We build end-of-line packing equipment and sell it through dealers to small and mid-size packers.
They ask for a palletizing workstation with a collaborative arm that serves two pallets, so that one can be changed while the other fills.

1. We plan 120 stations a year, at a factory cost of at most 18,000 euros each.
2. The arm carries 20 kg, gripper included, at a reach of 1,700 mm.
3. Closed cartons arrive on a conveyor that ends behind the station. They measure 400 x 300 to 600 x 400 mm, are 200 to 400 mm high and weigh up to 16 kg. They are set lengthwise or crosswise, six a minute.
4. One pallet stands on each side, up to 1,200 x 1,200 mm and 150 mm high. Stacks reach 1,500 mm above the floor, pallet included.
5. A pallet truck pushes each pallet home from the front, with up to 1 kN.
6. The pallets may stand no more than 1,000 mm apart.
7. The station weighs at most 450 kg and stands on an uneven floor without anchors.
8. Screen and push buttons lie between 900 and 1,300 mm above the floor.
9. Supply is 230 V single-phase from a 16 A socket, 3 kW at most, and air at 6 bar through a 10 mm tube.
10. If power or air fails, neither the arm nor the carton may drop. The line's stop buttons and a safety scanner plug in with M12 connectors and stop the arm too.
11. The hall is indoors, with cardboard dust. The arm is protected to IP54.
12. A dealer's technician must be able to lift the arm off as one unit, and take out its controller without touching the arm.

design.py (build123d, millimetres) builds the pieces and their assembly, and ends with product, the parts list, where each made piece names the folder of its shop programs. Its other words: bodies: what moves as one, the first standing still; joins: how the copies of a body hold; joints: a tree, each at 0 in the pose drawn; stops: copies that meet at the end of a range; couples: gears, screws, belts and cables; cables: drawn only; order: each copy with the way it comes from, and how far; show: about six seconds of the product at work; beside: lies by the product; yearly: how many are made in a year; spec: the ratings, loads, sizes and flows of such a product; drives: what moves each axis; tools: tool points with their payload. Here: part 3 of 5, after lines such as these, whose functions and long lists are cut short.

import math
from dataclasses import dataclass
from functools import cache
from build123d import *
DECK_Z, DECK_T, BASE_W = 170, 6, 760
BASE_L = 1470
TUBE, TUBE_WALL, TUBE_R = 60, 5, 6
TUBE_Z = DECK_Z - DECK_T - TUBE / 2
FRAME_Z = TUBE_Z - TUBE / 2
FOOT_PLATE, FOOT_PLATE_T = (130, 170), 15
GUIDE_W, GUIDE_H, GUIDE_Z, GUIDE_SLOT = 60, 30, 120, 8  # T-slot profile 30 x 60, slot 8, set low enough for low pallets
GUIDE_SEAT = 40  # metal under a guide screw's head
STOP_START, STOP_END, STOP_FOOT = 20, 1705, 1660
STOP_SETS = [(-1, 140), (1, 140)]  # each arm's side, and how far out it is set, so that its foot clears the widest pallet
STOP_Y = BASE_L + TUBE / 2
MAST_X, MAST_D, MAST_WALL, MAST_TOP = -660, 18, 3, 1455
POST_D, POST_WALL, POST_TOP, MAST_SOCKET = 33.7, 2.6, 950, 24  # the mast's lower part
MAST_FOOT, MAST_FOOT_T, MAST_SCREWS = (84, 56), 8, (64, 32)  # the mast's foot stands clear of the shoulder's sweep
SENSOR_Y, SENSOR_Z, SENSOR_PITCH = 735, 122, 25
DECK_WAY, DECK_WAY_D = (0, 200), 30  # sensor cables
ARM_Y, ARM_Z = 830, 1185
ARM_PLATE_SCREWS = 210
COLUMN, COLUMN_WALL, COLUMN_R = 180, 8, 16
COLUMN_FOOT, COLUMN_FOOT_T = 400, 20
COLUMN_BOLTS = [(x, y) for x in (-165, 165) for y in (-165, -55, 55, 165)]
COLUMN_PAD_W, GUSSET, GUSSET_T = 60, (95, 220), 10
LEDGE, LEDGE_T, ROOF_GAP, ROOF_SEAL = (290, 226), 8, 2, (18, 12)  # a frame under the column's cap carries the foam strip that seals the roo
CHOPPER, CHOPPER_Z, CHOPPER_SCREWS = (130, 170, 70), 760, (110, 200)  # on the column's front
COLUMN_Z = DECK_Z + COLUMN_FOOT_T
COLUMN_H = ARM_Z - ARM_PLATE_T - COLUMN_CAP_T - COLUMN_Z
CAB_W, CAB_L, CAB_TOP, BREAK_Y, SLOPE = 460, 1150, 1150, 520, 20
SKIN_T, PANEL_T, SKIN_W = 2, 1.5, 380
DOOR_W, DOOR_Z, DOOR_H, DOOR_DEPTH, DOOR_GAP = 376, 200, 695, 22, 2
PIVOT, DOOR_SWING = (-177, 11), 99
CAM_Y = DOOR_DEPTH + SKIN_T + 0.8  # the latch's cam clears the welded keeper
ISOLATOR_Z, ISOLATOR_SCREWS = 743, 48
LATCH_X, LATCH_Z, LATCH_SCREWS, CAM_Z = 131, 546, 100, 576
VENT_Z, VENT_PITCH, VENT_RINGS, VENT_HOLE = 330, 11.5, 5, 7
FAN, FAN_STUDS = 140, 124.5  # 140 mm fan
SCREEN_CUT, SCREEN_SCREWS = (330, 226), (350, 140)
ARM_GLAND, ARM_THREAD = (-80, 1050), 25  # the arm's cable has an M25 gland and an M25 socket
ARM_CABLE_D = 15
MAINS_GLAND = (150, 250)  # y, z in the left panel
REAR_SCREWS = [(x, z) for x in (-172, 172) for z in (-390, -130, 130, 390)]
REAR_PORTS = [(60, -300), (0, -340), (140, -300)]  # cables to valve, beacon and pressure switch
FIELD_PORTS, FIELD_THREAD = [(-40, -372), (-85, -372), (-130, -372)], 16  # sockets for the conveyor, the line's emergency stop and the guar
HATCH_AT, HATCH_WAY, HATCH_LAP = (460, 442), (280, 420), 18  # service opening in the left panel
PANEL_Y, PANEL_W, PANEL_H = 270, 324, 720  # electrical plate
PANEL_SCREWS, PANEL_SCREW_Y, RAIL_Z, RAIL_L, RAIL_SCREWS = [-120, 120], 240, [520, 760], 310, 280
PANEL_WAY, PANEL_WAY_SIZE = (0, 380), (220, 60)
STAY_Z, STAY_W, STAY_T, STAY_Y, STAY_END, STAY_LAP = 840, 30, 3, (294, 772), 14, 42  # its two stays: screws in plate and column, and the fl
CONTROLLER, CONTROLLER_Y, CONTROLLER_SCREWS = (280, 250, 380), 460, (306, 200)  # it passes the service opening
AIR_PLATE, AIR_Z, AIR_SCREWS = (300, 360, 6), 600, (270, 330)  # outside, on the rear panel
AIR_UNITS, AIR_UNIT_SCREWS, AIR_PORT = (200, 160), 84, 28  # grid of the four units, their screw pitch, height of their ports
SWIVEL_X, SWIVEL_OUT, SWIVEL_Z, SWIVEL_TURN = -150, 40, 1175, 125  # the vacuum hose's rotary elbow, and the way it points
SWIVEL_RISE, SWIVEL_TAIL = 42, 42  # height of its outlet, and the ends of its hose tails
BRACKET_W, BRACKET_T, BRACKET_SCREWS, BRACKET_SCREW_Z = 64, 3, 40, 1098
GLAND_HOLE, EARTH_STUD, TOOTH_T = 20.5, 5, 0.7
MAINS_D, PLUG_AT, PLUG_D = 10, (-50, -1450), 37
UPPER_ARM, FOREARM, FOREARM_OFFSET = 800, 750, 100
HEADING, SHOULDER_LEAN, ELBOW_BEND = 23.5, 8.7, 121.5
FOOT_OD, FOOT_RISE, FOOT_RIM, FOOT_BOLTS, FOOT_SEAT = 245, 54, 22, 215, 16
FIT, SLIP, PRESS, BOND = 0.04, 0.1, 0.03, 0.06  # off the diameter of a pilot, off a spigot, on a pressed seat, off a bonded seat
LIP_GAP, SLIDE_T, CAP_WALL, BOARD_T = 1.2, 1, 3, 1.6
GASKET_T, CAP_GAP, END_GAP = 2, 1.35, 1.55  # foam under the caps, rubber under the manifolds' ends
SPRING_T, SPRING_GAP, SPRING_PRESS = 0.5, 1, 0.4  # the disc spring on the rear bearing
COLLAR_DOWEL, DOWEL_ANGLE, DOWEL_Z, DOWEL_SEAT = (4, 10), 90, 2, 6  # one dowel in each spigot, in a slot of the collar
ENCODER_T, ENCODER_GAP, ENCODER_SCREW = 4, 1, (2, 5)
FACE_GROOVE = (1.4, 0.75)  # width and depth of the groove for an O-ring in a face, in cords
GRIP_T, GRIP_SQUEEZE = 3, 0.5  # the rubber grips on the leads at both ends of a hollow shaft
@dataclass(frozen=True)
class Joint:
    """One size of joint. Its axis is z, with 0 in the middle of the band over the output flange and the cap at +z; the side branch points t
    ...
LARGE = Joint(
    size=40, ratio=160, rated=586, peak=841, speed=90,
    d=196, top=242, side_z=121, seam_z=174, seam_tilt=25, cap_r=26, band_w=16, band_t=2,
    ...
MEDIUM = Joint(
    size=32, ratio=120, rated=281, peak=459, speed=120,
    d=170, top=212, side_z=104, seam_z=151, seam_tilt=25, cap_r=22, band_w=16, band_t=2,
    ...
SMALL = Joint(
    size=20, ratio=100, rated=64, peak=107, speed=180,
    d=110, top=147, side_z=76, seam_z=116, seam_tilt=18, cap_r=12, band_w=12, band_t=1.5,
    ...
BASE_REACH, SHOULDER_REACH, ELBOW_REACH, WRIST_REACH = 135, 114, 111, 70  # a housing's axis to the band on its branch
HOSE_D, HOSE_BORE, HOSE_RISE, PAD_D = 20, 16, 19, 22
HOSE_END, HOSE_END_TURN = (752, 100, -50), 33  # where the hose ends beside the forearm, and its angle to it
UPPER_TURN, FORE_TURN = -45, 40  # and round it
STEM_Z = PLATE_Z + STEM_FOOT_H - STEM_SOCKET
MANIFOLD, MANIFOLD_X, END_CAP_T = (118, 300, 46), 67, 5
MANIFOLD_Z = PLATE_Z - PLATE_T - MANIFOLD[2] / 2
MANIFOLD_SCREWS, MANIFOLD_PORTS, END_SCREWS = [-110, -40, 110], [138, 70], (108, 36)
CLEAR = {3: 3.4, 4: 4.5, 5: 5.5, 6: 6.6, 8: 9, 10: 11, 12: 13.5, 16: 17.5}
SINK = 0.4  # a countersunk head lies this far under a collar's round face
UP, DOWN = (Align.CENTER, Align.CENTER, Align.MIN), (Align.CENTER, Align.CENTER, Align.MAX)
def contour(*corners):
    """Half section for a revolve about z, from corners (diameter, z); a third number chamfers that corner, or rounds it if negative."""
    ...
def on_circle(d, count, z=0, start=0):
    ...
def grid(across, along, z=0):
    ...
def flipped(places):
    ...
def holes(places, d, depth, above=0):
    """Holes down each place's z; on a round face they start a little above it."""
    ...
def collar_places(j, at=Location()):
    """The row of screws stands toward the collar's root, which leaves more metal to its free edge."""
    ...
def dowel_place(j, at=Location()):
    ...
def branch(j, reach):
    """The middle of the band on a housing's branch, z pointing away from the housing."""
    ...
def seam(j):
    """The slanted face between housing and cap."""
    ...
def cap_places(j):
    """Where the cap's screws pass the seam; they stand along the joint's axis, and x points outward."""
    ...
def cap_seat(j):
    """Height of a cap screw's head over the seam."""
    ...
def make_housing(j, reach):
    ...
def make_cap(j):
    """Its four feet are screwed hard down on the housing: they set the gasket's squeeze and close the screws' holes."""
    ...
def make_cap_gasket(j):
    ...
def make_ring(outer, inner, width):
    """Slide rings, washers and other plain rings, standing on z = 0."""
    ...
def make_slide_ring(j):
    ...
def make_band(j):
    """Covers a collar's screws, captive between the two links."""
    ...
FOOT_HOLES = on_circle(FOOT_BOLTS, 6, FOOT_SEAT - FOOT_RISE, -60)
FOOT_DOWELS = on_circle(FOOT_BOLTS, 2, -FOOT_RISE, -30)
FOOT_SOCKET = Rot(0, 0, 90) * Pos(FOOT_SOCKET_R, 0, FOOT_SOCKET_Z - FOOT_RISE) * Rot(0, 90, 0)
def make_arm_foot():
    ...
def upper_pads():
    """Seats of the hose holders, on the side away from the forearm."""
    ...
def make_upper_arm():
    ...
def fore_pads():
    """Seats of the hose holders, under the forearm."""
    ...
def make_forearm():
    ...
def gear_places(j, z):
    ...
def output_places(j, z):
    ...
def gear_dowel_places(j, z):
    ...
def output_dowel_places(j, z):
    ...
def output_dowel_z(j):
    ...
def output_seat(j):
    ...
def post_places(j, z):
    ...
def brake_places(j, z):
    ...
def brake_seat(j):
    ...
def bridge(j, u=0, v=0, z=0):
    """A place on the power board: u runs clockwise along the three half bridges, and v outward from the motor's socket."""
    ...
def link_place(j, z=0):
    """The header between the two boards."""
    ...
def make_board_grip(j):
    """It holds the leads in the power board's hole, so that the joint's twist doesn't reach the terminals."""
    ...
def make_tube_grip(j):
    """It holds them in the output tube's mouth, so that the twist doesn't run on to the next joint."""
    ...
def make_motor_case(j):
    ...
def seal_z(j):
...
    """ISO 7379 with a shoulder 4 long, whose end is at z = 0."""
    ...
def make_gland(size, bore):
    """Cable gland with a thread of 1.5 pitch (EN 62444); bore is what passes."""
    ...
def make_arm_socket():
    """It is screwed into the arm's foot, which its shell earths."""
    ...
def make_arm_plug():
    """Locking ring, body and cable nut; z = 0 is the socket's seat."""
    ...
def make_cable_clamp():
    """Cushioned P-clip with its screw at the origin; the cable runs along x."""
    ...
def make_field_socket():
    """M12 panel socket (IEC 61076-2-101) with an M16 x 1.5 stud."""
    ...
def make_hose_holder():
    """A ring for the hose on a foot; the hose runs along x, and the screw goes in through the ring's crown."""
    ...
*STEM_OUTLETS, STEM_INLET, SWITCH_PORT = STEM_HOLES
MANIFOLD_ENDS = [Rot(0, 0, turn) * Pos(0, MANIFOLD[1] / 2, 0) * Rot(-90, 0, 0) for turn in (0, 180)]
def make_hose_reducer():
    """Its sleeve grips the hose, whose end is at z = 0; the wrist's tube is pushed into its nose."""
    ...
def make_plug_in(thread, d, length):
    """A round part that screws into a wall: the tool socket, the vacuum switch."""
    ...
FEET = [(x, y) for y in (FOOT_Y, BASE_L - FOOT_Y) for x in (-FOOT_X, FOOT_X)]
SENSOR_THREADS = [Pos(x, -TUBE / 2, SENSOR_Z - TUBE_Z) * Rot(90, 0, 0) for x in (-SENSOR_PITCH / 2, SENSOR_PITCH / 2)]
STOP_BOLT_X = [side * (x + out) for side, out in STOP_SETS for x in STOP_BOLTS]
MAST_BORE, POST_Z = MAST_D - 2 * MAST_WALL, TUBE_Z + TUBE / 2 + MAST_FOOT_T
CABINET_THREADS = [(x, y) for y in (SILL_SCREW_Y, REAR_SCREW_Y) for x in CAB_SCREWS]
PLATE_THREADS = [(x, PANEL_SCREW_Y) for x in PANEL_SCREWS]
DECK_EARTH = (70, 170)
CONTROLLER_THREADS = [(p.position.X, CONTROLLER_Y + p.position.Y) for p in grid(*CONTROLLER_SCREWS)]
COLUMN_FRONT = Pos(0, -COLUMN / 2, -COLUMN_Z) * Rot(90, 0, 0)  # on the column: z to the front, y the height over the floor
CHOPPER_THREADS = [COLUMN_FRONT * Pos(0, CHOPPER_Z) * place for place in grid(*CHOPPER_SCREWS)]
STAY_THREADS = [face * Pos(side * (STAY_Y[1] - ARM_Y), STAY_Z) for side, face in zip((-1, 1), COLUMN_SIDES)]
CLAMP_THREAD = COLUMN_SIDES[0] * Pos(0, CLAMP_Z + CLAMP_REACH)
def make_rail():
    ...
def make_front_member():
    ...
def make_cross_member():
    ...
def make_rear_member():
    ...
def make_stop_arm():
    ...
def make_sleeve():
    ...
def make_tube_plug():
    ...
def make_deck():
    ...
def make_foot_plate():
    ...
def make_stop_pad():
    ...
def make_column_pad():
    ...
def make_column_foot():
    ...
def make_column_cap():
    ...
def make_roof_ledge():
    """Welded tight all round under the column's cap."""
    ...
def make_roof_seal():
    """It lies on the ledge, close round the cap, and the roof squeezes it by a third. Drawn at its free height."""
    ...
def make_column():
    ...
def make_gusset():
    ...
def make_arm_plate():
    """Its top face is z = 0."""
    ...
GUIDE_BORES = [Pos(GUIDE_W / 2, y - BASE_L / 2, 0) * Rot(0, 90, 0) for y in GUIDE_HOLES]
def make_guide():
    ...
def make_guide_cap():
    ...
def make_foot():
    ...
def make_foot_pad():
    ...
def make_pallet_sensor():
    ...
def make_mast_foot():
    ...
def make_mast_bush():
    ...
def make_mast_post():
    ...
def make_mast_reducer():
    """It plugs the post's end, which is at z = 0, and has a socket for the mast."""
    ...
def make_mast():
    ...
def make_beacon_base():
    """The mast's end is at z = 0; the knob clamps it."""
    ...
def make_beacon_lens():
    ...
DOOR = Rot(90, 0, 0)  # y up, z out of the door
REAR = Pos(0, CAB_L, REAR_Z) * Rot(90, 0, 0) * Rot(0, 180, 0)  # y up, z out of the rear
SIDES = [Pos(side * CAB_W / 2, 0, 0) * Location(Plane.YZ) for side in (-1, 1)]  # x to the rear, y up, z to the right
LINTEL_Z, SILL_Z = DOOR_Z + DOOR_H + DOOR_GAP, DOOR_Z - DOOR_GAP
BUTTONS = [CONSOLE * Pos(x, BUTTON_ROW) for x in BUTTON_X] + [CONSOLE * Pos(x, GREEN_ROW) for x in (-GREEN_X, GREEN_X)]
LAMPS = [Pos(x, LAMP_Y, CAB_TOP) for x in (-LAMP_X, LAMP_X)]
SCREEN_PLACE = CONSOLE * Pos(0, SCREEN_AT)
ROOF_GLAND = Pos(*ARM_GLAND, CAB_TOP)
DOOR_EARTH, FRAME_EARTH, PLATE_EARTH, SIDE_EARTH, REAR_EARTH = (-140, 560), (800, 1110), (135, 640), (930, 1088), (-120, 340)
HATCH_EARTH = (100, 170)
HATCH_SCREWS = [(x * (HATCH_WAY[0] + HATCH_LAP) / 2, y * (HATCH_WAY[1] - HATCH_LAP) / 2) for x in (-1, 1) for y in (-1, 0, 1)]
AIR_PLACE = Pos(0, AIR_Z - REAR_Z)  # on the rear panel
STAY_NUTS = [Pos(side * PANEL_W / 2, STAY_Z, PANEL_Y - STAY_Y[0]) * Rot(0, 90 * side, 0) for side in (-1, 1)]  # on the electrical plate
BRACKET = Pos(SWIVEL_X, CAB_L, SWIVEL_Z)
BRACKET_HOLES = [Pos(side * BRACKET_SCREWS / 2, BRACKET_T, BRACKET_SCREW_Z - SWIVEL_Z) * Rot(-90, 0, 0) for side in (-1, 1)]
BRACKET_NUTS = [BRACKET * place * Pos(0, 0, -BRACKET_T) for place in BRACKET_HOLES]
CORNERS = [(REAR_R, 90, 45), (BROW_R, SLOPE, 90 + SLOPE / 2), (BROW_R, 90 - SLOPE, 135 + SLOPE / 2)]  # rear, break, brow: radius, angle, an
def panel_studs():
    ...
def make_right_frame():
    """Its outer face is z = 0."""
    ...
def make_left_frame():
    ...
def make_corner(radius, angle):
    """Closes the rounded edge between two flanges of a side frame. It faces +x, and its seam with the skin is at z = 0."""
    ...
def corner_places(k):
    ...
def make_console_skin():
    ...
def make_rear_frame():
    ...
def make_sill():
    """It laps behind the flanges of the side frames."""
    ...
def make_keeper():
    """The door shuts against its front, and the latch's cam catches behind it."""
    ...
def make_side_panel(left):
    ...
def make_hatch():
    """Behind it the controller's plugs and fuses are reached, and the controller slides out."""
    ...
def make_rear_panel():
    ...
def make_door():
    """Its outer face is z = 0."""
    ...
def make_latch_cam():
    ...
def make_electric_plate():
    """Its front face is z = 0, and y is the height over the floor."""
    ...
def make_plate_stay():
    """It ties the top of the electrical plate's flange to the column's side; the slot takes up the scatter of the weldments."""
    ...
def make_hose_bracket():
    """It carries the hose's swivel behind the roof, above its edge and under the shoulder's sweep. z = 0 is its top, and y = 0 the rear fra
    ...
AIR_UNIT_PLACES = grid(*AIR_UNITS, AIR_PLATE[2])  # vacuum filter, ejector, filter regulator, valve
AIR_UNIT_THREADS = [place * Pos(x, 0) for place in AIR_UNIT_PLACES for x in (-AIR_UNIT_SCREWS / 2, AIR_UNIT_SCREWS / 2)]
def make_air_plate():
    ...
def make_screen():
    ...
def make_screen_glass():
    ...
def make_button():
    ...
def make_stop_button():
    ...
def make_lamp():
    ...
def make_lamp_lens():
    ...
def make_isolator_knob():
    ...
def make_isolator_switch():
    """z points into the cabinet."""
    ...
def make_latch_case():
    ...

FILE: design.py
@cache
def make_latch_handle():
    with BuildPart() as handle:
        with BuildSketch(Plane.XY.offset(6.05)):
            with Locations((0, -30)):
                SlotOverall(84, 18, rotation=90)
        extrude(amount=5)
        fillet(handle.edges().group_by(Axis.Z)[-1], 1.5)
        revolve(contour((0, 11.05), (14, 11.05), (14, 13, -1.5), (0, 13)), Axis.Z)  # the pivot's cap
        holes([Pos(0, -60, 11.05)], 12, 1.5)  # the lock's barrel, with its keyway
        with Locations((0, -60, 11.05)):
            Box(2, 8, 4, align=DOWN, mode=Mode.SUBTRACT)
        with Locations((0, 0, 6.05)):
            Cylinder(6, CAM_Y + 6.05, align=DOWN)
        with Locations((0, 0, -CAM_Y)):
            Box(8, 8, 2.9, align=DOWN)
        holes(flipped([Pos(0, 0, -CAM_Y - 2.9)]), 6, 12)
    return handle.part


@cache
def make_fan():
    """Filter fan; z points into the cabinet."""
    with BuildPart() as fan:
        with BuildSketch():
            RectangleRounded(FAN, FAN, 8)
        extrude(amount=4)
        Cylinder(FAN / 2 - 0.5, 30, align=UP)
        Hole(FAN / 2 - 4)
        with Locations((0, 0, 6)):
            Cylinder(24, 24, align=UP)
        with Locations(*[place * Rot(40, 0, 0) for place in on_circle(90, 7, 17)]):
            Box(44, 24, 1.5)
        holes(grid(FAN_STUDS, FAN_STUDS, 4), CLEAR[4], 4)
    return fan.part


@cache
def make_din_rail():
    """Top-hat rail 35 x 7.5 (IEC 60715), along x."""
    with BuildPart() as rail:
        with BuildSketch(Plane.YZ):
            Polygon((-13.5, 0), (13.5, 0), (13.5, 6.5), (17.5, 6.5), (17.5, 7.5), (12.5, 7.5), (12.5, 1), (-12.5, 1), (-12.5, 7.5), (-17.5, 7.5), (-17.5, 6.5), (-13.5, 6.5), align=None)
        extrude(amount=RAIL_L / 2, both=True)
        holes([Pos(x, 0, 1) for x in (-RAIL_SCREWS / 2, RAIL_SCREWS / 2)], CLEAR[5], 1)
    return rail.part


@cache
def make_rail_unit(width, height, depth):
    """A device that clips on the rail, with a terminal step above and below."""
    with BuildPart() as unit:
        with Locations((0, 0, 4)):
            Box(width, height, depth - 20, align=UP)
            Box(width, height - 36, depth, align=UP)
            Box(width, 33.8, 3.5, align=UP, mode=Mode.SUBTRACT)
        with Locations((0, 0, 6.5)):
            Box(width, 35, 1, align=UP, mode=Mode.SUBTRACT)
    return unit.part


@cache
def make_controller():
    """Its plugs and fuses are on top. The right flange slides under two shoulder screws, and the left one is screwed down."""
    w, d, h = CONTROLLER
    with BuildPart() as box:
        Box(w, d, h, align=UP)
        fillet(box.edges().filter_by(Axis.Z), 6)
        Box(CONTROLLER_SCREWS[0] + 20, d - 20, 3, align=UP)
        with Locations(*[(x, 0, z) for x in (-w / 2, w / 2) for z in range(220, 340, 20)]):
            Box(4, d - 90, 8, mode=Mode.SUBTRACT)
        holes(grid(*CONTROLLER_SCREWS, 3)[:2], 7, 3)
        with BuildSketch():
            with Locations(*[place * Pos(10, 0) for place in grid(*CONTROLLER_SCREWS)[2:]]):
                SlotCenterToCenter(20, 8.5)
        extrude(amount=3, mode=Mode.SUBTRACT)
    return box.part


@cache
def make_chopper():
    """Brake chopper with its resistor under the fins, y up; its terminals are on top."""
    w, h, depth = CHOPPER
    with BuildPart() as chopper:
        Box(w, CHOPPER_SCREWS[1] + 20, 3, align=UP)
        Box(w, h, depth, align=UP)
        with Locations((0, 0, depth)), GridLocations(12, 0, 10, 1):
            Box(8, h, 20, align=DOWN, mode=Mode.SUBTRACT)
        holes(grid(*CHOPPER_SCREWS, 3), CLEAR[6], 3)
    return chopper.part


@cache
def make_mains_plug():
    """CEE 7/7; the cord enters at z = 0."""
    with BuildPart() as plug:
        revolve(contour((0, 0), (14, 0), (18, 22), (PLUG_D, 34, -6), (PLUG_D, 62, 1), (0, 62)), Axis.Z)
        with Locations((-9.5, 0, 62), (9.5, 0, 62)):
            Cylinder(2.4, 19, align=UP)
    return plug.part


@cache
def make_air_unit(width, height, bowl=0, knob=0, nose=0):
    """A pneumatic unit on a bracket, y up: a filter's bowl hangs down, a regulator's knob stands up, a coil or silencer points to the rear."""
    depth = 2 * AIR_PORT - 10
    with BuildPart() as unit:
        Box(AIR_UNIT_SCREWS + 12, 24, 3, align=UP)
        Box(width, height, depth, align=UP)
        for d, length, place in ((40, bowl, Pos(0, -height / 2, depth / 2) * Rot(90, 0, 0)), (30, knob, Pos(0, height / 2, depth / 2) * Rot(-90, 0, 0)), (min(width, height) - 6, nose, Pos(0, 0, depth))):
            if length:
                with Locations(place):
                    Cylinder(d / 2, length, align=UP)
        holes([Pos(x, 0, 3) for x in (-AIR_UNIT_SCREWS / 2, AIR_UNIT_SCREWS / 2)], CLEAR[4], 3)
    return unit.part


@cache
def make_swivel_body():
    """The fixed half of the rotary elbow: hose tail, bulkhead thread and the journal of its bearings."""
    with BuildPart() as body:
        revolve(contour((0, -SWIVEL_TAIL), (HOSE_BORE, -SWIVEL_TAIL, 1), (HOSE_BORE, -12), (20, -12), (20, 26, 0.5), (0, 26)), Axis.Z)
        extrude(hexagon(27), 8)
        Hole(6)
    return body.part


@cache
def make_swivel_elbow():
    """The turning half; its hose tail points to +x."""
    with BuildPart() as elbow:
        revolve(contour((20 + FIT, 8.05), (30, 8.05, 0.5), (30, SWIVEL_RISE + 13, -4), (0, SWIVEL_RISE + 13), (0, SWIVEL_RISE + 7), (13, SWIVEL_RISE + 7), (13, 26.05), (20 + FIT, 26.05)), Axis.Z)
        with Locations(Pos(SWIVEL_TAIL, 0, SWIVEL_RISE) * Rot(0, 90, 0)):
            Cylinder(HOSE_BORE / 2, SWIVEL_TAIL - 10, align=DOWN)
            Cylinder(6, SWIVEL_TAIL, align=DOWN, mode=Mode.SUBTRACT)
    return elbow.part


@cache
def make_grommet(length, width, sheet):
    """Lines a round or slotted hole in a sheet that lies under z = 0."""
    with BuildPart() as grommet:
        for z, grow, thick, mode in ((0, 6, 2, Mode.ADD), (-sheet, 0, sheet, Mode.ADD), (-sheet - 2, 6, 2, Mode.ADD), (-sheet - 2, -4, sheet + 4, Mode.SUBTRACT)):
            with BuildSketch(Plane.XY.offset(z)):
                SlotOverall(length + grow, width + grow) if length > width else Circle((width + grow) / 2)
            extrude(amount=thick, mode=mode)
    return grommet.part


# ================================================================ where everything stands
J1_OUT = Pos(0, ARM_Y, ARM_Z + FOOT_RISE)
J1 = J1_OUT * Rot(0, 0, HEADING + 90)
J2_OUT = J1 * branch(LARGE, BASE_REACH)
J2 = J2_OUT * Rot(0, 0, 180 + SHOULDER_LEAN)
UPPER = J2 * branch(LARGE, SHOULDER_REACH)
J3 = J2 * Pos(UPPER_ARM, 0, LARGE.side_z - MEDIUM.side_z) * Rot(0, 0, 180)
J3_IN = J3 * branch(MEDIUM, ELBOW_REACH)
J3_OUT = J3 * Rot(0, 0, 180 + ELBOW_BEND)
J4 = J3_OUT * Pos(FOREARM, 0, SMALL.side_z - FOREARM_OFFSET) * Rot(0, 180, 0)
J4_IN = J4 * branch(SMALL, WRIST_REACH)
J4_OUT = J4 * Rot(0, 0, SHOULDER_LEAN + ELBOW_BEND + 90)
J5 = J4_OUT * branch(SMALL, WRIST_REACH).inverse()
J5_OUT = J5 * Rot(0, 0, -90)
J6 = J5_OUT * branch(SMALL, WRIST_REACH).inverse()
J6_OUT = J6 * Rot(0, 0, 180 - HEADING)


@dataclass(frozen=True)
class Drive:
    """One axis: its size and its number among those of that size, its housing and output, and the links that carry them."""

    name: str
    j: Joint
    number: int
    housing: str
    at: Location
    out: Location
    housing_link: str
    output_link: str
    angle: float


AXES = [Drive("J1", LARGE, 0, "Base housing-1", J1, J1_OUT, "shoulder", "frame", HEADING),
        Drive("J2", LARGE, 1, "Shoulder housing-1", J2, J2_OUT, "upper arm", "shoulder", SHOULDER_LEAN),
        Drive("J3", MEDIUM, 0, "Elbow housing-1", J3, J3_OUT, "upper arm", "forearm", ELBOW_BEND),
        Drive("J4", SMALL, 0, "Wrist housing-1", J4, J4_OUT, "forearm", "wrist 1", SHOULDER_LEAN + ELBOW_BEND - 90),
        Drive("J5", SMALL, 1, "Wrist housing-2", J5, J5_OUT, "wrist 1", "wrist 2", -90),
        Drive("J6", SMALL, 2, "Wrist housing-3", J6, J6_OUT, "wrist 2", "head", -HEADING)]


def housings(j):
    return [axis.at for axis in AXES if axis.j is j]


def outputs(j):
    return [axis.out for axis in AXES if axis.j is j]


def collars(j):
    return outputs(j) + [{LARGE: UPPER, MEDIUM: J3_IN, SMALL: J4_IN}[j]]


SPIGOTS = [(axis.j, axis.out) for axis in AXES] + [(LARGE, UPPER), (MEDIUM, J3_IN), (SMALL, J4_IN)]
RAILS = [Pos(side * (BASE_W - TUBE) / 2, BASE_L / 2, TUBE_Z) * Rot(0, 0, side * 90) for side in (-1, 1)]
GUIDES = [Pos(side * (BASE_W + GUIDE_W) / 2, BASE_L / 2, GUIDE_Z) * Rot(0, 0, 90 - side * 90) for side in (-1, 1)]
SENSORS = [rail * Pos(0, -TUBE / 2, SENSOR_Z - TUBE_Z) * Rot(90, 0, 0) for rail in RAILS]
STOP_ARMS = [Pos(side * out, STOP_Y, TUBE_Z) * Rot(0, 0, 90 - 90 * side) for side, out in STOP_SETS]
ALL_FEET = FEET + [(side * (STOP_FOOT + out), STOP_Y) for side, out in STOP_SETS]
MAST = Pos(MAST_X, STOP_Y)
CABINET_GLANDS = [SIDES[0] * Pos(*MAINS_GLAND, SKIN_T) * Rot(180, 0, 0), *[REAR * Pos(*port, PANEL_T) for port in REAR_PORTS]]
HATCH = SIDES[0] * Pos(*HATCH_AT, SKIN_T - PANEL_T)
AIR_FACE = REAR * AIR_PLACE * Pos(0, 0, PANEL_T)
COLUMN_BASE = Pos(0, ARM_Y, COLUMN_Z)
CHOPPER_PLACE = COLUMN_BASE * COLUMN_FRONT * Pos(0, CHOPPER_Z)
PANEL_STUDS = [side * Pos(*place) * Rot(turn, 0, 0) for side, turn in zip(SIDES, (0, 180)) for place in panel_studs()]
DOOR_INSIDE = DOOR * Pos(0, 0, -PANEL_T)
ELECTRIC = Pos(0, PANEL_Y, 0) * DOOR
STAY_SEATS = [ELECTRIC * place for place in STAY_NUTS] + [COLUMN_BASE * place for place in STAY_THREADS]
FIELD_SOCKETS = [REAR * Pos(*port, PANEL_T) for port in FIELD_PORTS]
SWIVEL_SEAT = BRACKET * Pos(0, SWIVEL_OUT)
SWIVEL_ELBOW = SWIVEL_SEAT * Rot(0, 0, SWIVEL_TURN)
EARTH_STUDS = [SIDES[0] * Pos(*FRAME_EARTH), SIDES[1] * Pos(*FRAME_EARTH) * Rot(180, 0, 0), DOOR * Pos(*DOOR_EARTH) * Rot(180, 0, 0), ELECTRIC * Pos(*PLATE_EARTH, -SKIN_T),
               SIDES[0] * Pos(*SIDE_EARTH, SKIN_T), SIDES[1] * Pos(*SIDE_EARTH, -SKIN_T) * Rot(180, 0, 0), REAR * Pos(*REAR_EARTH, PANEL_T) * Rot(180, 0, 0), HATCH * Pos(*HATCH_EARTH)]
EARTH_SEATS = [at * Pos(0, 0, sheet) for at, sheet in zip(EARTH_STUDS, (SKIN_T, SKIN_T, PANEL_T, SKIN_T, PANEL_T, PANEL_T, PANEL_T, PANEL_T))]
FAN_PLACES = flipped(DOOR * Pos(0, VENT_Z) * place for place in grid(FAN_STUDS, FAN_STUDS))
RAIL_PLACES = [ELECTRIC * Pos(x, z) for z in RAIL_Z for x in (-RAIL_SCREWS / 2, RAIL_SCREWS / 2)]
RAIL_UNITS = {  # rail, place along it, and width, height and depth
    "Breaker": (1, [-105], (36, 85, 70)), "Power supply": (1, [-50], (64, 125, 113)), "Safety relay": (1, [0], (22.5, 99, 112)), "Contactor": (1, [45, 95], (45, 77, 86)),
    "Guard relay": (1, [134], (22.5, 99, 112)), "Terminal strip": (0, [-65], (120, 62, 46)), "Fuse terminal": (0, [-1, 6], (6.2, 58, 70)), "IO module": (0, [65], (110, 90, 70))}
PIVOTS = [Pos(*PIVOT, SILL_Z), Pos(*PIVOT, LINTEL_Z) * Rot(180, 0, 0)]
PLUG = Pos(*PLUG_AT, PLUG_D / 2) * Rot(90, 0, 0)
LATCH = DOOR * Pos(LATCH_X, CAM_Z)
STEM = J6_OUT * Pos(0, 0, STEM_Z)
MANIFOLDS = [J6_OUT * Pos(x, 0, MANIFOLD_Z) for x in (MANIFOLD_X, -MANIFOLD_X)]
END_PLACES = [manifold * end for manifold in MANIFOLDS for end in MANIFOLD_ENDS]
FITTINGS = [STEM * place for place in STEM_OUTLETS] + [manifold * Pos(0, y, MANIFOLD[2] / 2) for manifold in MANIFOLDS for y in MANIFOLD_PORTS]
REDUCER = J3_OUT * Pos(*HOSE_END) * Rot(0, 0, HOSE_END_TURN) * Rot(0, 90, 0)
HOLDERS = [UPPER * Rot(0, 0, UPPER_TURN) * place for place in upper_pads()] + [J3_OUT * place for place in fore_pads()]


def face_rings(j, seal, places):
    bore, z = face_seals(j)[seal]
    return [at * Pos(0, 0, z + FACE_GROOVE[1] * j.face_cord / 2) * make_o_ring(bore, j.face_cord) for at in places]


def rail_units(name):
    rail, places, size = RAIL_UNITS[name]
    return [ELECTRIC * Pos(x, RAIL_Z[rail]) * make_rail_unit(*size) for x in places]


if __name__ == "__main__":
    assembly = Compound(children=[
        Pos(0, 0, DECK_Z - DECK_T) * make_deck(),  # Deck-1
        *[at * make_rail() for at in RAILS],  # Base rail
        Pos(0, TUBE / 2, TUBE_Z) * make_front_member(),  # Front member-1
        Pos(0, BASE_L - TUBE / 2, TUBE_Z) * Rot(0, 0, 180) * make_rear_member(),  # Rear member-1
        *[Pos(0, ARM_Y + side * (COLUMN_FOOT + TUBE) / 2, TUBE_Z) * make_cross_member() for side in (-1, 1)],  # Cross member
        *[Pos(side * COLUMN_BOLTS[0][0], ARM_Y, DECK_Z - DECK_T - COLUMN_FOOT_T) * make_column_pad() for side in (-1, 1)],  # Column pad
        *[Pos(x, y, FRAME_Z - FOOT_PLATE_T) * make_foot_plate() for x, y in FEET],  # Foot plate
        *[at * make_stop_arm() for at in STOP_ARMS],  # Stop arm
        *[Pos(x, y, FRAME_Z - FOOT_PLATE_T) * make_stop_pad() for x, y in ALL_FEET[4:]],  # Stop pad
        *[Pos(x, y, TUBE_Z) * Rot(-90, 0, 0) * make_sleeve() for y in (BASE_L - TUBE, BASE_L) for x in STOP_BOLT_X],  # Sleeve
        *[at * Pos(STOP_END, 0, 0) * Rot(0, 90, 0) * make_tube_plug() for at in STOP_ARMS],  # Tube plug
        *[Pos(x, BASE_L + TUBE, TUBE_Z) * Rot(-90, 0, 0) * make_cap_screw(12, 140) for x in STOP_BOLT_X],  # Stop bolt
        *[Pos(x, BASE_L - TUBE, TUBE_Z) * Rot(90, 0, 0) * make_nut(12, 18, 10.8) for x in STOP_BOLT_X],  # Stop nut
        *[Pos(x, y) * make_foot() for x, y in ALL_FEET],  # Foot
        *[Pos(x, y) * make_foot_pad() for x, y in ALL_FEET],  # Foot pad
        *[Pos(x, y, FRAME_Z - FOOT_PLATE_T - 14.8) * make_nut(16, 24, 14.8) for x, y in ALL_FEET],  # Foot nut
        *[at * make_guide() for at in GUIDES],  # Pallet guide
        *[Pos(at.position.X, 0, GUIDE_Z) * Rot(90, 0, 0) * make_guide_cap() for at in GUIDES],  # Guide cap
        *[at * p * Pos(0, 0, GUIDE_SEAT - GUIDE_W) * make_cap_screw(5, 45) for at in GUIDES for p in GUIDE_BORES],  # Guide screw
        *[at * make_pallet_sensor() for at in SENSORS],  # Pallet sensor
        *[at * p * Pos(0, 0, 14) * make_cap_screw(4, 20) for at in RAILS for p in SENSOR_THREADS],  # Sensor screw
        MAST * Pos(0, 0, POST_Z - MAST_FOOT_T) * make_mast_bush(),  # Mast bush-1
        MAST * Pos(0, 0, POST_Z - MAST_FOOT_T) * make_mast_foot(),  # Mast foot-1
        MAST * Pos(0, 0, POST_Z) * make_mast_post(),  # Mast post-1
        MAST * Pos(0, 0, POST_TOP) * make_mast_reducer(),  # Mast reducer-1
        MAST * Pos(0, 0, POST_TOP) * make_mast(),  # Mast-1
        *[MAST * p * make_cap_screw(5, 16) for p in grid(*MAST_SCREWS, POST_Z)],  # Mast screw
        MAST * Pos(0, 0, MAST_TOP) * Rot(0, 0, HEADING) * make_beacon_base(),  # Beacon base-1
        MAST * Pos(0, 0, MAST_TOP) * make_beacon_lens(),  # Beacon lens-1
        Pos(0, ARM_Y, DECK_Z) * make_column_foot(),  # Column foot-1
        COLUMN_BASE * make_column(),  # Column-1
        *[COLUMN_BASE * p * Pos(0, GUSSET_T / 2) * Rot(90, 0, 0) * make_gusset() for p in on_circle(COLUMN, 4)],  # Gusset
        Pos(0, ARM_Y, COLUMN_Z + COLUMN_H) * make_column_cap(),  # Column cap-1
        *[Pos(x, ARM_Y + y, COLUMN_Z) * make_cap_screw(16, 45) for x, y in COLUMN_BOLTS],  # Column screw
        COLUMN_BASE * Pos(0, 0, COLUMN_H - LEDGE_T) * make_roof_ledge(),  # Roof ledge-1
        Pos(0, ARM_Y, (COLUMN_Z + COLUMN_H + CAB_TOP - SKIN_T - ROOF_SEAL[1]) / 2) * make_roof_seal(),  # Roof seal-1
        COLUMN_BASE * CLAMP_THREAD * make_cable_clamp(),  # Cable clamp-1
        COLUMN_BASE * CLAMP_THREAD * Pos(0, 0, 2) * make_button_screw(5, 10),  # Clamp screw-1
        CHOPPER_PLACE * make_chopper(),  # Brake chopper-1
        *[COLUMN_BASE * p * Pos(0, 0, 3) * make_button_screw(6, 12) for p in CHOPPER_THREADS],  # Chopper screw
        Pos(0, ARM_Y, ARM_Z) * make_arm_plate(),  # Arm plate-1
        *[Pos(0, ARM_Y, ARM_Z - SINK) * p * make_sunk_screw(12, 45) for p in grid(ARM_PLATE_SCREWS, ARM_PLATE_SCREWS)],  # Arm plate screw

        SIDES[0] * make_left_frame(),  # Left frame-1
        SIDES[1] * make_right_frame(),  # Right frame-1
        Location() * make_console_skin(),  # Console skin-1
        Location() * make_rear_frame(),  # Rear frame-1
        Location() * make_sill(),  # Sill-1
        *[at * make_corner(*CORNERS[0][:2]) for at in corner_places(0)],  # Rear corner
        *[at * make_corner(*CORNERS[1][:2]) for at in corner_places(1)],  # Crest corner
        *[at * make_corner(*CORNERS[2][:2]) for at in corner_places(2)],  # Brow corner
        Pos(0, 0, CAM_Z) * make_keeper(),  # Keeper-1
        *[Pos(x, y, DECK_Z + SKIN_T) * make_button_screw(6, 10) for x, y in CABINET_THREADS + PLATE_THREADS],  # Deck screw
        SIDES[0] * Pos(0, 0, SKIN_T) * make_side_panel(True),  # Left panel-1
        SIDES[1] * Pos(0, 0, -SKIN_T - PANEL_T) * make_side_panel(False),  # Right panel-1
        HATCH * make_hatch(),  # Hatch-1
        *[at * make_pin(5, 12, False) for at in PANEL_STUDS + EARTH_STUDS],  # Stud
        *[at * Pos(0, 0, SKIN_T + PANEL_T) * make_nut(5, 8, 4.7) for at in PANEL_STUDS],  # Panel nut
        *[at * make_ring(10, 5.3, TOOTH_T) for at in EARTH_SEATS],  # Earth washer
        *[at * Pos(0, 0, TOOTH_T) * make_nut(5, 8, 4.7) for at in EARTH_SEATS],  # Earth nut
        REAR * make_rear_panel(),  # Rear panel-1
        *[REAR * Pos(*p, -SKIN_T) * Rot(180, 0, 0) * make_clinch_nut() for p in REAR_SCREWS],  # Clinch nut
        *[at * Pos(0, 0, -SKIN_T) * Rot(180, 0, 0) * make_clinch_nut() for at in PIVOTS + RAIL_PLACES],  # Clinch nut
        *[HATCH * Pos(*p, 2 * PANEL_T) * make_clinch_nut() for p in HATCH_SCREWS],  # Clinch nut
        *[REAR * AIR_PLACE * p * make_clinch_nut() for p in flipped(grid(*AIR_SCREWS))],  # Clinch nut
        *[at * Pos(0, 0, -SKIN_T) * Rot(180, 0, 0) * make_clinch_nut() for at in STAY_SEATS[:2] + BRACKET_NUTS],  # Clinch nut
        *[REAR * Pos(*p, PANEL_T) * make_button_screw(5, 8) for p in REAR_SCREWS],  # Panel screw
        *[at * Pos(0, 0, 1) * make_button_screw(5, 8) for at in RAIL_PLACES],  # Panel screw
        *[HATCH * Pos(*p) * Rot(180, 0, 0) * make_button_screw(5, 8) for p in HATCH_SCREWS],  # Panel screw
        *[at * make_gland(20, 13) for at in CABINET_GLANDS],  # Cable gland
        *[at * Pos(0, 0, -PANEL_T - 5) * make_nut(20, 24, 5) for at in CABINET_GLANDS],  # Gland nut
        ROOF_GLAND * make_gland(ARM_THREAD, ARM_CABLE_D),  # Roof gland-1
        ROOF_GLAND * Pos(0, 0, -SKIN_T - 5) * make_nut(ARM_THREAD, 30, 5),  # Roof gland nut-1
        FIELD_SOCKETS[0] * make_field_socket(),  # Conveyor socket-1
        FIELD_SOCKETS[1] * make_field_socket(),  # Stop socket-1
        FIELD_SOCKETS[2] * make_field_socket(),  # Guard socket-1
        *[at * Pos(0, 0, -PANEL_T - 4) * make_nut(FIELD_THREAD, 19, 4) for at in FIELD_SOCKETS],  # Socket nut
        FIELD_SOCKETS[1] * Pos(0, 0, 14) * make_plug_in(12, 15, 30),  # Bridging plug-1
        SCREEN_PLACE * make_screen(),  # Touchscreen-1
        SCREEN_PLACE * Pos(0, 0, 5) * make_screen_glass(),  # Screen glass-1
        *[SCREEN_PLACE * p * make_button_screw(4, 8) for p in flipped(grid(*SCREEN_SCREWS, -SKIN_T))],  # Screen screw
        BUTTONS[0] * make_stop_button(),  # Emergency stop-1
        BUTTONS[1] * make_button(),  # Red button-1
        BUTTONS[2] * make_button(),  # White button-1
        BUTTONS[3] * make_button(),  # Grey button-1
        *[at * make_button() for at in BUTTONS[4:]],  # Green button
        *[at * make_lamp() for at in LAMPS],  # Pallet lamp
        *[at * make_lamp_lens() for at in LAMPS],  # Lamp lens
        *[at * Pos(0, 0, -SKIN_T - 5) * make_nut(22, 26, 5) for at in BUTTONS + LAMPS],  # Button nut
        DOOR * make_door(),  # Door-1
        *[at * make_ring(10, 5.3, 1) for at in PIVOTS],  # Pivot washer
        *[at * Pos(0, 0, 1) * make_shoulder_screw(6, 5, 9.5) for at in PIVOTS],  # Pivot screw
        PIVOTS[0] * Pos(0, 0, 1) * make_ring(12, 6.4, DOOR_GAP - 1),  # Door washer-1
        DOOR * Pos(0, ISOLATOR_Z) * make_isolator_knob(),  # Isolator knob-1
        DOOR_INSIDE * Pos(0, ISOLATOR_Z) * Rot(180, 0, 0) * make_isolator_switch(),  # Isolator switch-1
        *[DOOR_INSIDE * Pos(0, ISOLATOR_Z + side * ISOLATOR_SCREWS / 2, -2.5) * Rot(180, 0, 0) * make_button_screw(4, 12) for side in (-1, 1)],  # Isolator screw
        DOOR * Pos(LATCH_X, LATCH_Z) * make_latch_case(),  # Latch case-1
        LATCH * make_latch_handle(),  # Latch handle-1
        *[DOOR_INSIDE * Pos(LATCH_X, LATCH_Z + side * LATCH_SCREWS / 2) * Rot(180, 0, 0) * make_button_screw(4, 6) for side in (-1, 1)],  # Latch screw
        LATCH * Pos(0, 0, -CAM_Y - 3) * make_latch_cam(),  # Latch cam-1
        LATCH * Pos(0, 0, -CAM_Y - 3) * Rot(180, 0, 0) * make_button_screw(6, 10),  # Cam screw-1
        DOOR_INSIDE * Pos(0, VENT_Z) * Rot(180, 0, 0) * make_fan(),  # Fan-1
        *[at * make_pin(4, 10, False) for at in FAN_PLACES],  # Fan stud
        *[at * Pos(0, 0, PANEL_T + 4) * make_nut(4, 7, 3.2) for at in FAN_PLACES],  # Fan nut
        ELECTRIC * make_electric_plate(),  # Electrical plate-1
        *[Pos(0, 0, STAY_Z) * Rot(0, turn, 0) * make_plate_stay() for turn in (180, 0)],  # Plate stay
        *[at * Pos(0, 0, STAY_T) * make_button_screw(5, 10) for at in STAY_SEATS],  # Stay screw
        *[ELECTRIC * Pos(0, z) * make_din_rail() for z in RAIL_Z],  # DIN rail
        *rail_units("Breaker"),  # Breaker
        *rail_units("Power supply"),  # Power supply
        *rail_units("Safety relay"),  # Safety relay
        *rail_units("Guard relay"),  # Guard relay
        *rail_units("Contactor"),  # Contactor
        *rail_units("Terminal strip"),  # Terminal strip

        *rail_units("Fuse terminal"),  # Fuse terminal
        *rail_units("IO module"),  # IO module
        Pos(0, CONTROLLER_Y, DECK_Z) * make_controller(),  # Controller-1
        *[Pos(x, y, DECK_Z + 3) * make_button_screw(6, 10) for x, y in CONTROLLER_THREADS[:2]],  # Deck screw
        *[Pos(x, y, DECK_Z) * make_shoulder_screw(8, 6, 11) for x, y in CONTROLLER_THREADS[2:]],  # Controller screw
        Pos(*DECK_EARTH, DECK_Z) * make_ring(11, 6.4, TOOTH_T),  # Deck washer-1
        Pos(*DECK_EARTH, DECK_Z + TOOTH_T) * make_button_screw(6, 10),  # Earth screw-1
        Pos(*DECK_WAY, DECK_Z) * make_grommet(DECK_WAY_D, DECK_WAY_D, DECK_T),  # Deck grommet-1
        ELECTRIC * Pos(*PANEL_WAY) * make_grommet(*PANEL_WAY_SIZE, SKIN_T),  # Plate grommet-1
        AIR_FACE * make_air_plate(),  # Air plate-1
        *[AIR_FACE * p * make_button_screw(5, 12) for p in grid(*AIR_SCREWS, AIR_PLATE[2])],  # Air plate screw
        AIR_FACE * AIR_UNIT_PLACES[2] * make_air_unit(56, 64, bowl=80, knob=35),  # Filter regulator-1
        AIR_FACE * AIR_UNIT_PLACES[3] * make_air_unit(34, 70, nose=26),  # Air valve-1
        AIR_FACE * AIR_UNIT_PLACES[1] * make_air_unit(70, 44, nose=50),  # Ejector-1
        AIR_FACE * AIR_UNIT_PLACES[0] * make_air_unit(60, 60, bowl=70),  # Vacuum filter-1
        *[AIR_FACE * p * Pos(0, 0, 3) * make_button_screw(4, 8) for p in AIR_UNIT_THREADS],  # Air unit screw
        BRACKET * make_hose_bracket(),  # Hose bracket-1
        *[BRACKET * p * make_button_screw(5, 10) for p in BRACKET_HOLES],  # Bracket screw
        SWIVEL_SEAT * make_swivel_body(),  # Swivel body-1
        SWIVEL_ELBOW * make_swivel_elbow(),  # Swivel elbow-1
        SWIVEL_SEAT * Pos(0, 0, -BRACKET_T - 5) * make_nut(20, 24, 5),  # Gland nut
        PLUG * make_mains_plug(),  # Mains plug-1

        J1_OUT * make_arm_foot(),  # Arm foot-1
        *[J1_OUT * p * Pos(0, 0, -10) * make_pin(8, 20) for p in FOOT_DOWELS],  # Foot dowel
        *[J1_OUT * p * make_cap_screw(12, 35) for p in FOOT_HOLES],  # Arm screw
        J1_OUT * FOOT_SOCKET * make_arm_socket(),  # Arm socket-1
        J1_OUT * FOOT_SOCKET * make_arm_plug(),  # Arm plug-1
        J1 * make_housing(LARGE, BASE_REACH),  # Base housing-1
        J2 * make_housing(LARGE, SHOULDER_REACH),  # Shoulder housing-1
        UPPER * Rot(0, 0, UPPER_TURN) * make_upper_arm(),  # Upper arm-1
        J3 * make_housing(MEDIUM, ELBOW_REACH),  # Elbow housing-1
        J3_OUT * make_forearm(),  # Forearm-1
        *[at * make_housing(SMALL, WRIST_REACH) for at in housings(SMALL)],  # Wrist housing
        *[at * make_band(LARGE) for at in outputs(LARGE)],  # Band 40
        UPPER * make_band(LARGE),  # White band-1
        *[at * make_band(MEDIUM) for at in collars(MEDIUM)],  # Band 32
        *[at * make_band(SMALL) for at in (J4_OUT, J5_OUT, J4_IN)],  # Band 20
        *[dowel_place(j, at) * Pos(0, 0, -DOWEL_SEAT) * make_pin(*COLLAR_DOWEL) for j, at in SPIGOTS],  # Collar dowel
        *[a.at * Pos(0, 0, a.j.power_z) * make_power_board(LARGE) for a in AXES[:3]],  # Large power board
        *[a.at * Pos(0, 0, a.j.control_z) * make_control_board(LARGE) for a in AXES[:3]],  # Large control board
        *[a.at * Pos(0, 0, a.j.power_z) * make_power_board(SMALL) for a in AXES[3:]],  # Small power board
        *[a.at * Pos(0, 0, a.j.control_z) * make_control_board(SMALL) for a in AXES[3:]],  # Small control board
        *[a.at * bridge(a.j, z=a.j.power_z + BOARD_T) * make_large_motor_plug() for a in AXES[:3]],  # Large motor plug
        *[a.at * bridge(a.j, z=a.j.power_z + BOARD_T) * make_small_motor_plug() for a in AXES[3:]],  # Small motor plug
        *[a.at * link_place(a.j, a.j.power_z + BOARD_T) * make_link_header(a.j.posts[2]) for a in AXES[:3]],  # Large link header
        *[a.at * link_place(a.j, a.j.power_z + BOARD_T) * make_link_header(a.j.posts[2]) for a in AXES[3:]],  # Small link header
        *[a.at * link_place(a.j, a.j.control_z) * make_link_socket() for a in AXES],  # Link socket
        *[a.at * pad_place(a.j) * make_thermal_pad(LARGE) for a in AXES[:3]],  # Large thermal pad
        *[a.at * pad_place(a.j) * make_thermal_pad(SMALL) for a in AXES[3:]],  # Small thermal pad
        *[a.at * p * make_set_screw(*ENCODER_SCREW) for a in AXES for p in encoder_screws(a.j)],  # Encoder screw
        *[at * make_hose_holder() for at in HOLDERS],  # Hose holder
        *[at * Pos(0, 0, 3) * make_button_screw(5, 12) for at in HOLDERS],  # Holder screw
        REDUCER * make_hose_reducer(),  # Hose reducer-1
        *[at * make_motor_case(LARGE) for at in housings(LARGE)],  # Motor case 40
        *[at * make_stator(LARGE) for at in housings(LARGE)],  # Stator 40
        *[at * Pos(0, 0, LARGE.magnet_z) * make_magnet_ring(LARGE) for at in housings(LARGE)],  # Magnet ring 40
        *[at * make_rotor_shaft(LARGE) for at in housings(LARGE)],  # Rotor shaft 40
        *[at * Pos(0, 0, z) * make_inner_ring(LARGE) for at in housings(LARGE) for z in (LARGE.front_z, LARGE.bulkhead_z)],  # Bearing inner 40
        *[at * Pos(0, 0, z) * make_outer_ring(LARGE) for at in housings(LARGE) for z in (LARGE.front_z, LARGE.bulkhead_z)],  # Bearing outer 40
        *[at * Pos(0, 0, LARGE.bulkhead_z + LARGE.bearing[2] - SPRING_PRESS / 2) * make_disc_spring(LARGE) for at in housings(LARGE)],  # Disc spring 40
        *[at * make_adapter_plate(LARGE) for at in housings(LARGE)],  # Adapter plate 40
        *[at * Pos(0, 0, seal_z(LARGE)) * make_lip_seal(LARGE.bearing[0], *LARGE.seal) for at in housings(LARGE)],  # Lip seal 40
        *[at * Pos(0, 0, LARGE.half) * Rot(180, 0, 0) * make_lip_seal(*LARGE.nose) for at in outputs(LARGE)],  # Nose seal 40
        *[at * Pos(p.position) * make_pin(LARGE.gear_screw[0], LARGE.dowels[0]) for at in housings(LARGE) for p in gear_dowel_places(LARGE, LARGE.brim_z + 0.3)],  # Gear dowel 40
        *[at * Pos(p.position) * make_pin(LARGE.output_screw[0], LARGE.dowels[1]) for at in outputs(LARGE) for p in output_dowel_places(LARGE, output_dowel_z(LARGE))],  # Output dowel 40
        *[at * Pos(0, 0, LARGE.adapter_z - 0.65 * LARGE.cord) * make_o_ring(LARGE.land_d, LARGE.cord) for at in housings(LARGE)],  # O-ring 40
        *face_rings(LARGE, "Flange", outputs(LARGE)),  # Flange O-ring 40
        *face_rings(LARGE, "Pilot", outputs(LARGE)),  # Pilot O-ring 40
        *face_rings(LARGE, "Brim", housings(LARGE)),  # Brim O-ring 40
        *[at * make_flexspline(LARGE) for at in housings(LARGE)],  # Flexspline 40
        *[at * make_wave_generator(LARGE) for at in housings(LARGE)],  # Wave generator 40
        *[at * make_circular_spline(LARGE) for at in outputs(LARGE)],  # Circular spline 40
        *[at * make_roller_outer(LARGE) for at in housings(LARGE)],  # Roller bearing outer 40
        *[at * make_roller_inner(LARGE) for at in outputs(LARGE)],  # Roller bearing inner 40
        *[at * p * make_cap_screw(*LARGE.gear_screw) for at in housings(LARGE) for p in gear_places(LARGE, LARGE.outer_z)],  # Gear screw 40
        *[at * make_output_flange(LARGE) for at in outputs(LARGE)],  # Output flange 40
        *[at * make_output_tube(LARGE) for at in outputs(LARGE)],  # Output tube 40
        *[at * p * make_cap_screw(*LARGE.output_screw) for at in outputs(LARGE) for p in output_places(LARGE, output_seat(LARGE))],  # Output screw 40
        *[at * Pos(0, 0, LARGE.half) * make_slide_ring(LARGE) for at in outputs(LARGE)],  # Slide ring 40
        *[at * make_brake(LARGE) for at in housings(LARGE)],  # Brake 40
        *[at * make_brake_disc(LARGE) for at in housings(LARGE)],  # Brake disc 40
        *[at * p * make_cap_screw(LARGE.small_screw, LARGE.brake[2]) for at in housings(LARGE) for p in brake_places(LARGE, brake_seat(LARGE))],  # Brake screw 40
        *[at * Pos(0, 0, LARGE.encoder_z) * make_encoder_ring(*encoder_rings(LARGE)[0]) for at in housings(LARGE)],  # Motor encoder ring 40
        *[at * Pos(0, 0, LARGE.track_z) * make_encoder_ring(*encoder_rings(LARGE)[1]) for at in housings(LARGE)],  # Output encoder ring 40
        *[at * Pos(0, 0, LARGE.head_z) * make_read_head(LARGE) for at in housings(LARGE)],  # Read head 40
        *[at * make_support_ring(LARGE) for at in housings(LARGE)],  # Support ring 40
        *[at * Pos(0, 0, LARGE.steady_z) * make_tube_inner_ring(LARGE) for at in outputs(LARGE)],  # Tube bearing inner 40
        *[at * Pos(0, 0, LARGE.steady_z) * make_tube_outer_ring(LARGE) for at in housings(LARGE)],  # Tube bearing outer 40
        *[at * p * make_standoff(LARGE, 0) for at in housings(LARGE) for p in post_places(LARGE, LARGE.brake_z)],  # Lower standoff 40
        *[at * p * make_standoff(LARGE, 1) for at in housings(LARGE) for p in post_places(LARGE, LARGE.post_z)],  # Middle standoff 40
        *[at * p * make_standoff(LARGE, 2) for at in housings(LARGE) for p in post_places(LARGE, LARGE.power_z + BOARD_T)],  # Upper standoff 40
        *[at * Pos(0, 0, LARGE.power_z + (BOARD_T - GRIP_T) / 2) * make_board_grip(LARGE) for at in housings(LARGE)],  # Board grip 40
        *[at * Pos(0, 0, -LARGE.half) * make_tube_grip(LARGE) for at in outputs(LARGE)],  # Tube grip 40
        *[at * p * make_button_screw(LARGE.small_screw, 6) for at in housings(LARGE) for p in post_places(LARGE, LARGE.control_z + BOARD_T)],  # Board screw 40
        *[at * seam(LARGE) * Pos(0, 0, (CAP_GAP - GASKET_T) / 2) * make_cap_gasket(LARGE) for at in housings(LARGE)],  # Cap gasket 40
        *[at * make_cap(LARGE) for at in housings(LARGE)],  # Cap 40
        *[at * p * Pos(0, 0, cap_seat(LARGE)) * make_cap_screw(*LARGE.cap_screw) for at in housings(LARGE) for p in cap_places(LARGE)],  # Cap screw 40
        *[p * Pos(0, 0, -SINK) * make_sunk_screw(*LARGE.collar_screw) for at in collars(LARGE) for p in collar_places(LARGE, at)],  # Collar screw 40
        *[at * make_motor_case(MEDIUM) for at in housings(MEDIUM)],  # Motor case 32
        *[at * make_stator(MEDIUM) for at in housings(MEDIUM)],  # Stator 32
        *[at * Pos(0, 0, MEDIUM.magnet_z) * make_magnet_ring(MEDIUM) for at in housings(MEDIUM)],  # Magnet ring 32
        *[at * make_rotor_shaft(MEDIUM) for at in housings(MEDIUM)],  # Rotor shaft 32
        *[at * Pos(0, 0, z) * make_inner_ring(MEDIUM) for at in housings(MEDIUM) for z in (MEDIUM.front_z, MEDIUM.bulkhead_z)],  # Bearing inner 32
        *[at * Pos(0, 0, z) * make_outer_ring(MEDIUM) for at in housings(MEDIUM) for z in (MEDIUM.front_z, MEDIUM.bulkhead_z)],  # Bearing outer 32
        *[at * Pos(0, 0, MEDIUM.bulkhead_z + MEDIUM.bearing[2] - SPRING_PRESS / 2) * make_disc_spring(MEDIUM) for at in housings(MEDIUM)],  # Disc spring 32
        *[at * make_adapter_plate(MEDIUM) for at in housings(MEDIUM)],  # Adapter plate 32
        *[at * Pos(0, 0, seal_z(MEDIUM)) * make_lip_seal(MEDIUM.bearing[0], *MEDIUM.seal) for at in housings(MEDIUM)],  # Lip seal 32
        *[at * Pos(0, 0, MEDIUM.half) * Rot(180, 0, 0) * make_lip_seal(*MEDIUM.nose) for at in outputs(MEDIUM)],  # Nose seal 32
        *[at * Pos(p.position) * make_pin(MEDIUM.gear_screw[0], MEDIUM.dowels[0]) for at in housings(MEDIUM) for p in gear_dowel_places(MEDIUM, MEDIUM.brim_z + 0.3)],  # Gear dowel 32
        *[at * Pos(p.position) * make_pin(MEDIUM.output_screw[0], MEDIUM.dowels[1]) for at in outputs(MEDIUM) for p in output_dowel_places(MEDIUM, output_dowel_z(MEDIUM))],  # Output dowel 32
        *[at * Pos(0, 0, MEDIUM.adapter_z - 0.65 * MEDIUM.cord) * make_o_ring(MEDIUM.land_d, MEDIUM.cord) for at in housings(MEDIUM)],  # O-ring 32
        *face_rings(MEDIUM, "Flange", outputs(MEDIUM)),  # Flange O-ring 32
        *face_rings(MEDIUM, "Pilot", outputs(MEDIUM)),  # Pilot O-ring 32
        *face_rings(MEDIUM, "Brim", housings(MEDIUM)),  # Brim O-ring 32
        *[at * make_flexspline(MEDIUM) for at in housings(MEDIUM)],  # Flexspline 32
        *[at * make_wave_generator(MEDIUM) for at in housings(MEDIUM)],  # Wave generator 32
        *[at * make_circular_spline(MEDIUM) for at in outputs(MEDIUM)],  # Circular spline 32
        *[at * make_roller_outer(MEDIUM) for at in housings(MEDIUM)],  # Roller bearing outer 32
        *[at * make_roller_inner(MEDIUM) for at in outputs(MEDIUM)],  # Roller bearing inner 32
        *[at * p * make_cap_screw(*MEDIUM.gear_screw) for at in housings(MEDIUM) for p in gear_places(MEDIUM, MEDIUM.outer_z)],  # Gear screw 32
        *[at * make_output_flange(MEDIUM) for at in outputs(MEDIUM)],  # Output flange 32
        *[at * make_output_tube(MEDIUM) for at in outputs(MEDIUM)],  # Output tube 32
        *[at * p * make_cap_screw(*MEDIUM.output_screw) for at in outputs(MEDIUM) for p in output_places(MEDIUM, output_seat(MEDIUM))],  # Output screw 32
        *[at * Pos(0, 0, MEDIUM.half) * make_slide_ring(MEDIUM) for at in outputs(MEDIUM)],  # Slide ring 32
        *[at * make_brake(MEDIUM) for at in housings(MEDIUM)],  # Brake 32
        *[at * make_brake_disc(MEDIUM) for at in housings(MEDIUM)],  # Brake disc 32
        *[at * p * make_cap_screw(MEDIUM.small_screw, MEDIUM.brake[2]) for at in housings(MEDIUM) for p in brake_places(MEDIUM, brake_seat(MEDIUM))],  # Brake screw 32
        *[at * Pos(0, 0, MEDIUM.encoder_z) * make_encoder_ring(*encoder_rings(MEDIUM)[0]) for at in housings(MEDIUM)],  # Motor encoder ring 32
        *[at * Pos(0, 0, MEDIUM.track_z) * make_encoder_ring(*encoder_rings(MEDIUM)[1]) for at in housings(MEDIUM)],  # Output encoder ring 32
        *[at * Pos(0, 0, MEDIUM.head_z) * make_read_head(MEDIUM) for at in housings(MEDIUM)],  # Read head 32
        *[at * make_support_ring(MEDIUM) for at in housings(MEDIUM)],  # Support ring 32
        *[at * Pos(0, 0, MEDIUM.steady_z) * make_tube_inner_ring(MEDIUM) for at in outputs(MEDIUM)],  # Tube bearing inner 32
        *[at * Pos(0, 0, MEDIUM.steady_z) * make_tube_outer_ring(MEDIUM) for at in housings(MEDIUM)],  # Tube bearing outer 32
        *[at * p * make_standoff(MEDIUM, 0) for at in housings(MEDIUM) for p in post_places(MEDIUM, MEDIUM.brake_z)],  # Lower standoff 32
        *[at * p * make_standoff(MEDIUM, 1) for at in housings(MEDIUM) for p in post_places(MEDIUM, MEDIUM.post_z)],  # Middle standoff 32
        *[at * p * make_standoff(MEDIUM, 2) for at in housings(MEDIUM) for p in post_places(MEDIUM, MEDIUM.power_z + BOARD_T)],  # Upper standoff 32
        *[at * Pos(0, 0, MEDIUM.power_z + (BOARD_T - GRIP_T) / 2) * make_board_grip(MEDIUM) for at in housings(MEDIUM)],  # Board grip 32
        *[at * Pos(0, 0, -MEDIUM.half) * make_tube_grip(MEDIUM) for at in outputs(MEDIUM)],  # Tube grip 32
        *[at * p * make_button_screw(MEDIUM.small_screw, 6) for at in housings(MEDIUM) for p in post_places(MEDIUM, MEDIUM.control_z + BOARD_T)],  # Board screw 32
        *[at * seam(MEDIUM) * Pos(0, 0, (CAP_GAP - GASKET_T) / 2) * make_cap_gasket(MEDIUM) for at in housings(MEDIUM)],  # Cap gasket 32
        *[at * make_cap(MEDIUM) for at in housings(MEDIUM)],  # Cap 32
        *[at * p * Pos(0, 0, cap_seat(MEDIUM)) * make_cap_screw(*MEDIUM.cap_screw) for at in housings(MEDIUM) for p in cap_places(MEDIUM)],  # Cap screw 32
        *[p * Pos(0, 0, -SINK) * make_sunk_screw(*MEDIUM.collar_screw) for at in collars(MEDIUM) for p in collar_places(MEDIUM, at)],  # Collar screw 32
        *[at * make_motor_case(SMALL) for at in housings(SMALL)],  # Motor case 20
        *[at * make_stator(SMALL) for at in housings(SMALL)],  # Stator 20
        *[at * Pos(0, 0, SMALL.magnet_z) * make_magnet_ring(SMALL) for at in housings(SMALL)],  # Magnet ring 20
        *[at * make_rotor_shaft(SMALL) for at in housings(SMALL)],  # Rotor shaft 20
        *[at * Pos(0, 0, z) * make_inner_ring(SMALL) for at in housings(SMALL) for z in (SMALL.front_z, SMALL.bulkhead_z)],  # Bearing inner 20
        *[at * Pos(0, 0, z) * make_outer_ring(SMALL) for at in housings(SMALL) for z in (SMALL.front_z, SMALL.bulkhead_z)],  # Bearing outer 20
        *[at * Pos(0, 0, SMALL.bulkhead_z + SMALL.bearing[2] - SPRING_PRESS / 2) * make_disc_spring(SMALL) for at in housings(SMALL)],  # Disc spring 20
        *[at * make_adapter_plate(SMALL) for at in housings(SMALL)],  # Adapter plate 20
        *[at * Pos(0, 0, seal_z(SMALL)) * make_lip_seal(SMALL.bearing[0], *SMALL.seal) for at in housings(SMALL)],  # Lip seal 20
        *[at * Pos(0, 0, SMALL.half) * Rot(180, 0, 0) * make_lip_seal(*SMALL.nose) for at in outputs(SMALL)],  # Nose seal 20
        *[at * Pos(p.position) * make_pin(SMALL.gear_screw[0], SMALL.dowels[0]) for at in housings(SMALL) for p in gear_dowel_places(SMALL, SMALL.brim_z + 0.3)],  # Gear dowel 20
        *[at * Pos(p.position) * make_pin(SMALL.output_screw[0], SMALL.dowels[1]) for at in outputs(SMALL) for p in output_dowel_places(SMALL, output_dowel_z(SMALL))],  # Output dowel 20
        *[at * Pos(0, 0, SMALL.adapter_z - 0.65 * SMALL.cord) * make_o_ring(SMALL.land_d, SMALL.cord) for at in housings(SMALL)],  # O-ring 20
        *face_rings(SMALL, "Flange", outputs(SMALL)),  # Flange O-ring 20
        *face_rings(SMALL, "Pilot", outputs(SMALL)),  # Pilot O-ring 20
        *face_rings(SMALL, "Brim", housings(SMALL)),  # Brim O-ring 20
        *[at * make_flexspline(SMALL) for at in housings(SMALL)],  # Flexspline 20
        *[at * make_wave_generator(SMALL) for at in housings(SMALL)],  # Wave generator 20
        *[at * make_circular_spline(SMALL) for at in outputs(SMALL)],  # Circular spline 20
        *[at * make_roller_outer(SMALL) for at in housings(SMALL)],  # Roller bearing outer 20
        *[at * make_roller_inner(SMALL) for at in outputs(SMALL)],  # Roller bearing inner 20
        *[at * p * make_cap_screw(*SMALL.gear_screw) for at in housings(SMALL) for p in gear_places(SMALL, SMALL.outer_z)],  # Gear screw 20
        *[at * make_output_flange(SMALL) for at in outputs(SMALL)],  # Output flange 20
        *[at * make_output_tube(SMALL) for at in outputs(SMALL)],  # Output tube 20
        *[at * p * make_cap_screw(*SMALL.output_screw) for at in outputs(SMALL) for p in output_places(SMALL, output_seat(SMALL))],  # Output screw 20
        *[at * Pos(0, 0, SMALL.half) * make_slide_ring(SMALL) for at in outputs(SMALL)],  # Slide ring 20
        *[at * make_brake(SMALL) for at in housings(SMALL)],  # Brake 20
        *[at * make_brake_disc(SMALL) for at in housings(SMALL)],  # Brake disc 20
        *[at * p * make_cap_screw(SMALL.small_screw, SMALL.brake[2]) for at in housings(SMALL) for p in brake_places(SMALL, brake_seat(SMALL))],  # Brake screw 20
        *[at * Pos(0, 0, SMALL.encoder_z) * make_encoder_ring(*encoder_rings(SMALL)[0]) for at in housings(SMALL)],  # Motor encoder ring 20
        *[at * Pos(0, 0, SMALL.track_z) * make_encoder_ring(*encoder_rings(SMALL)[1]) for at in housings(SMALL)],  # Output encoder ring 20
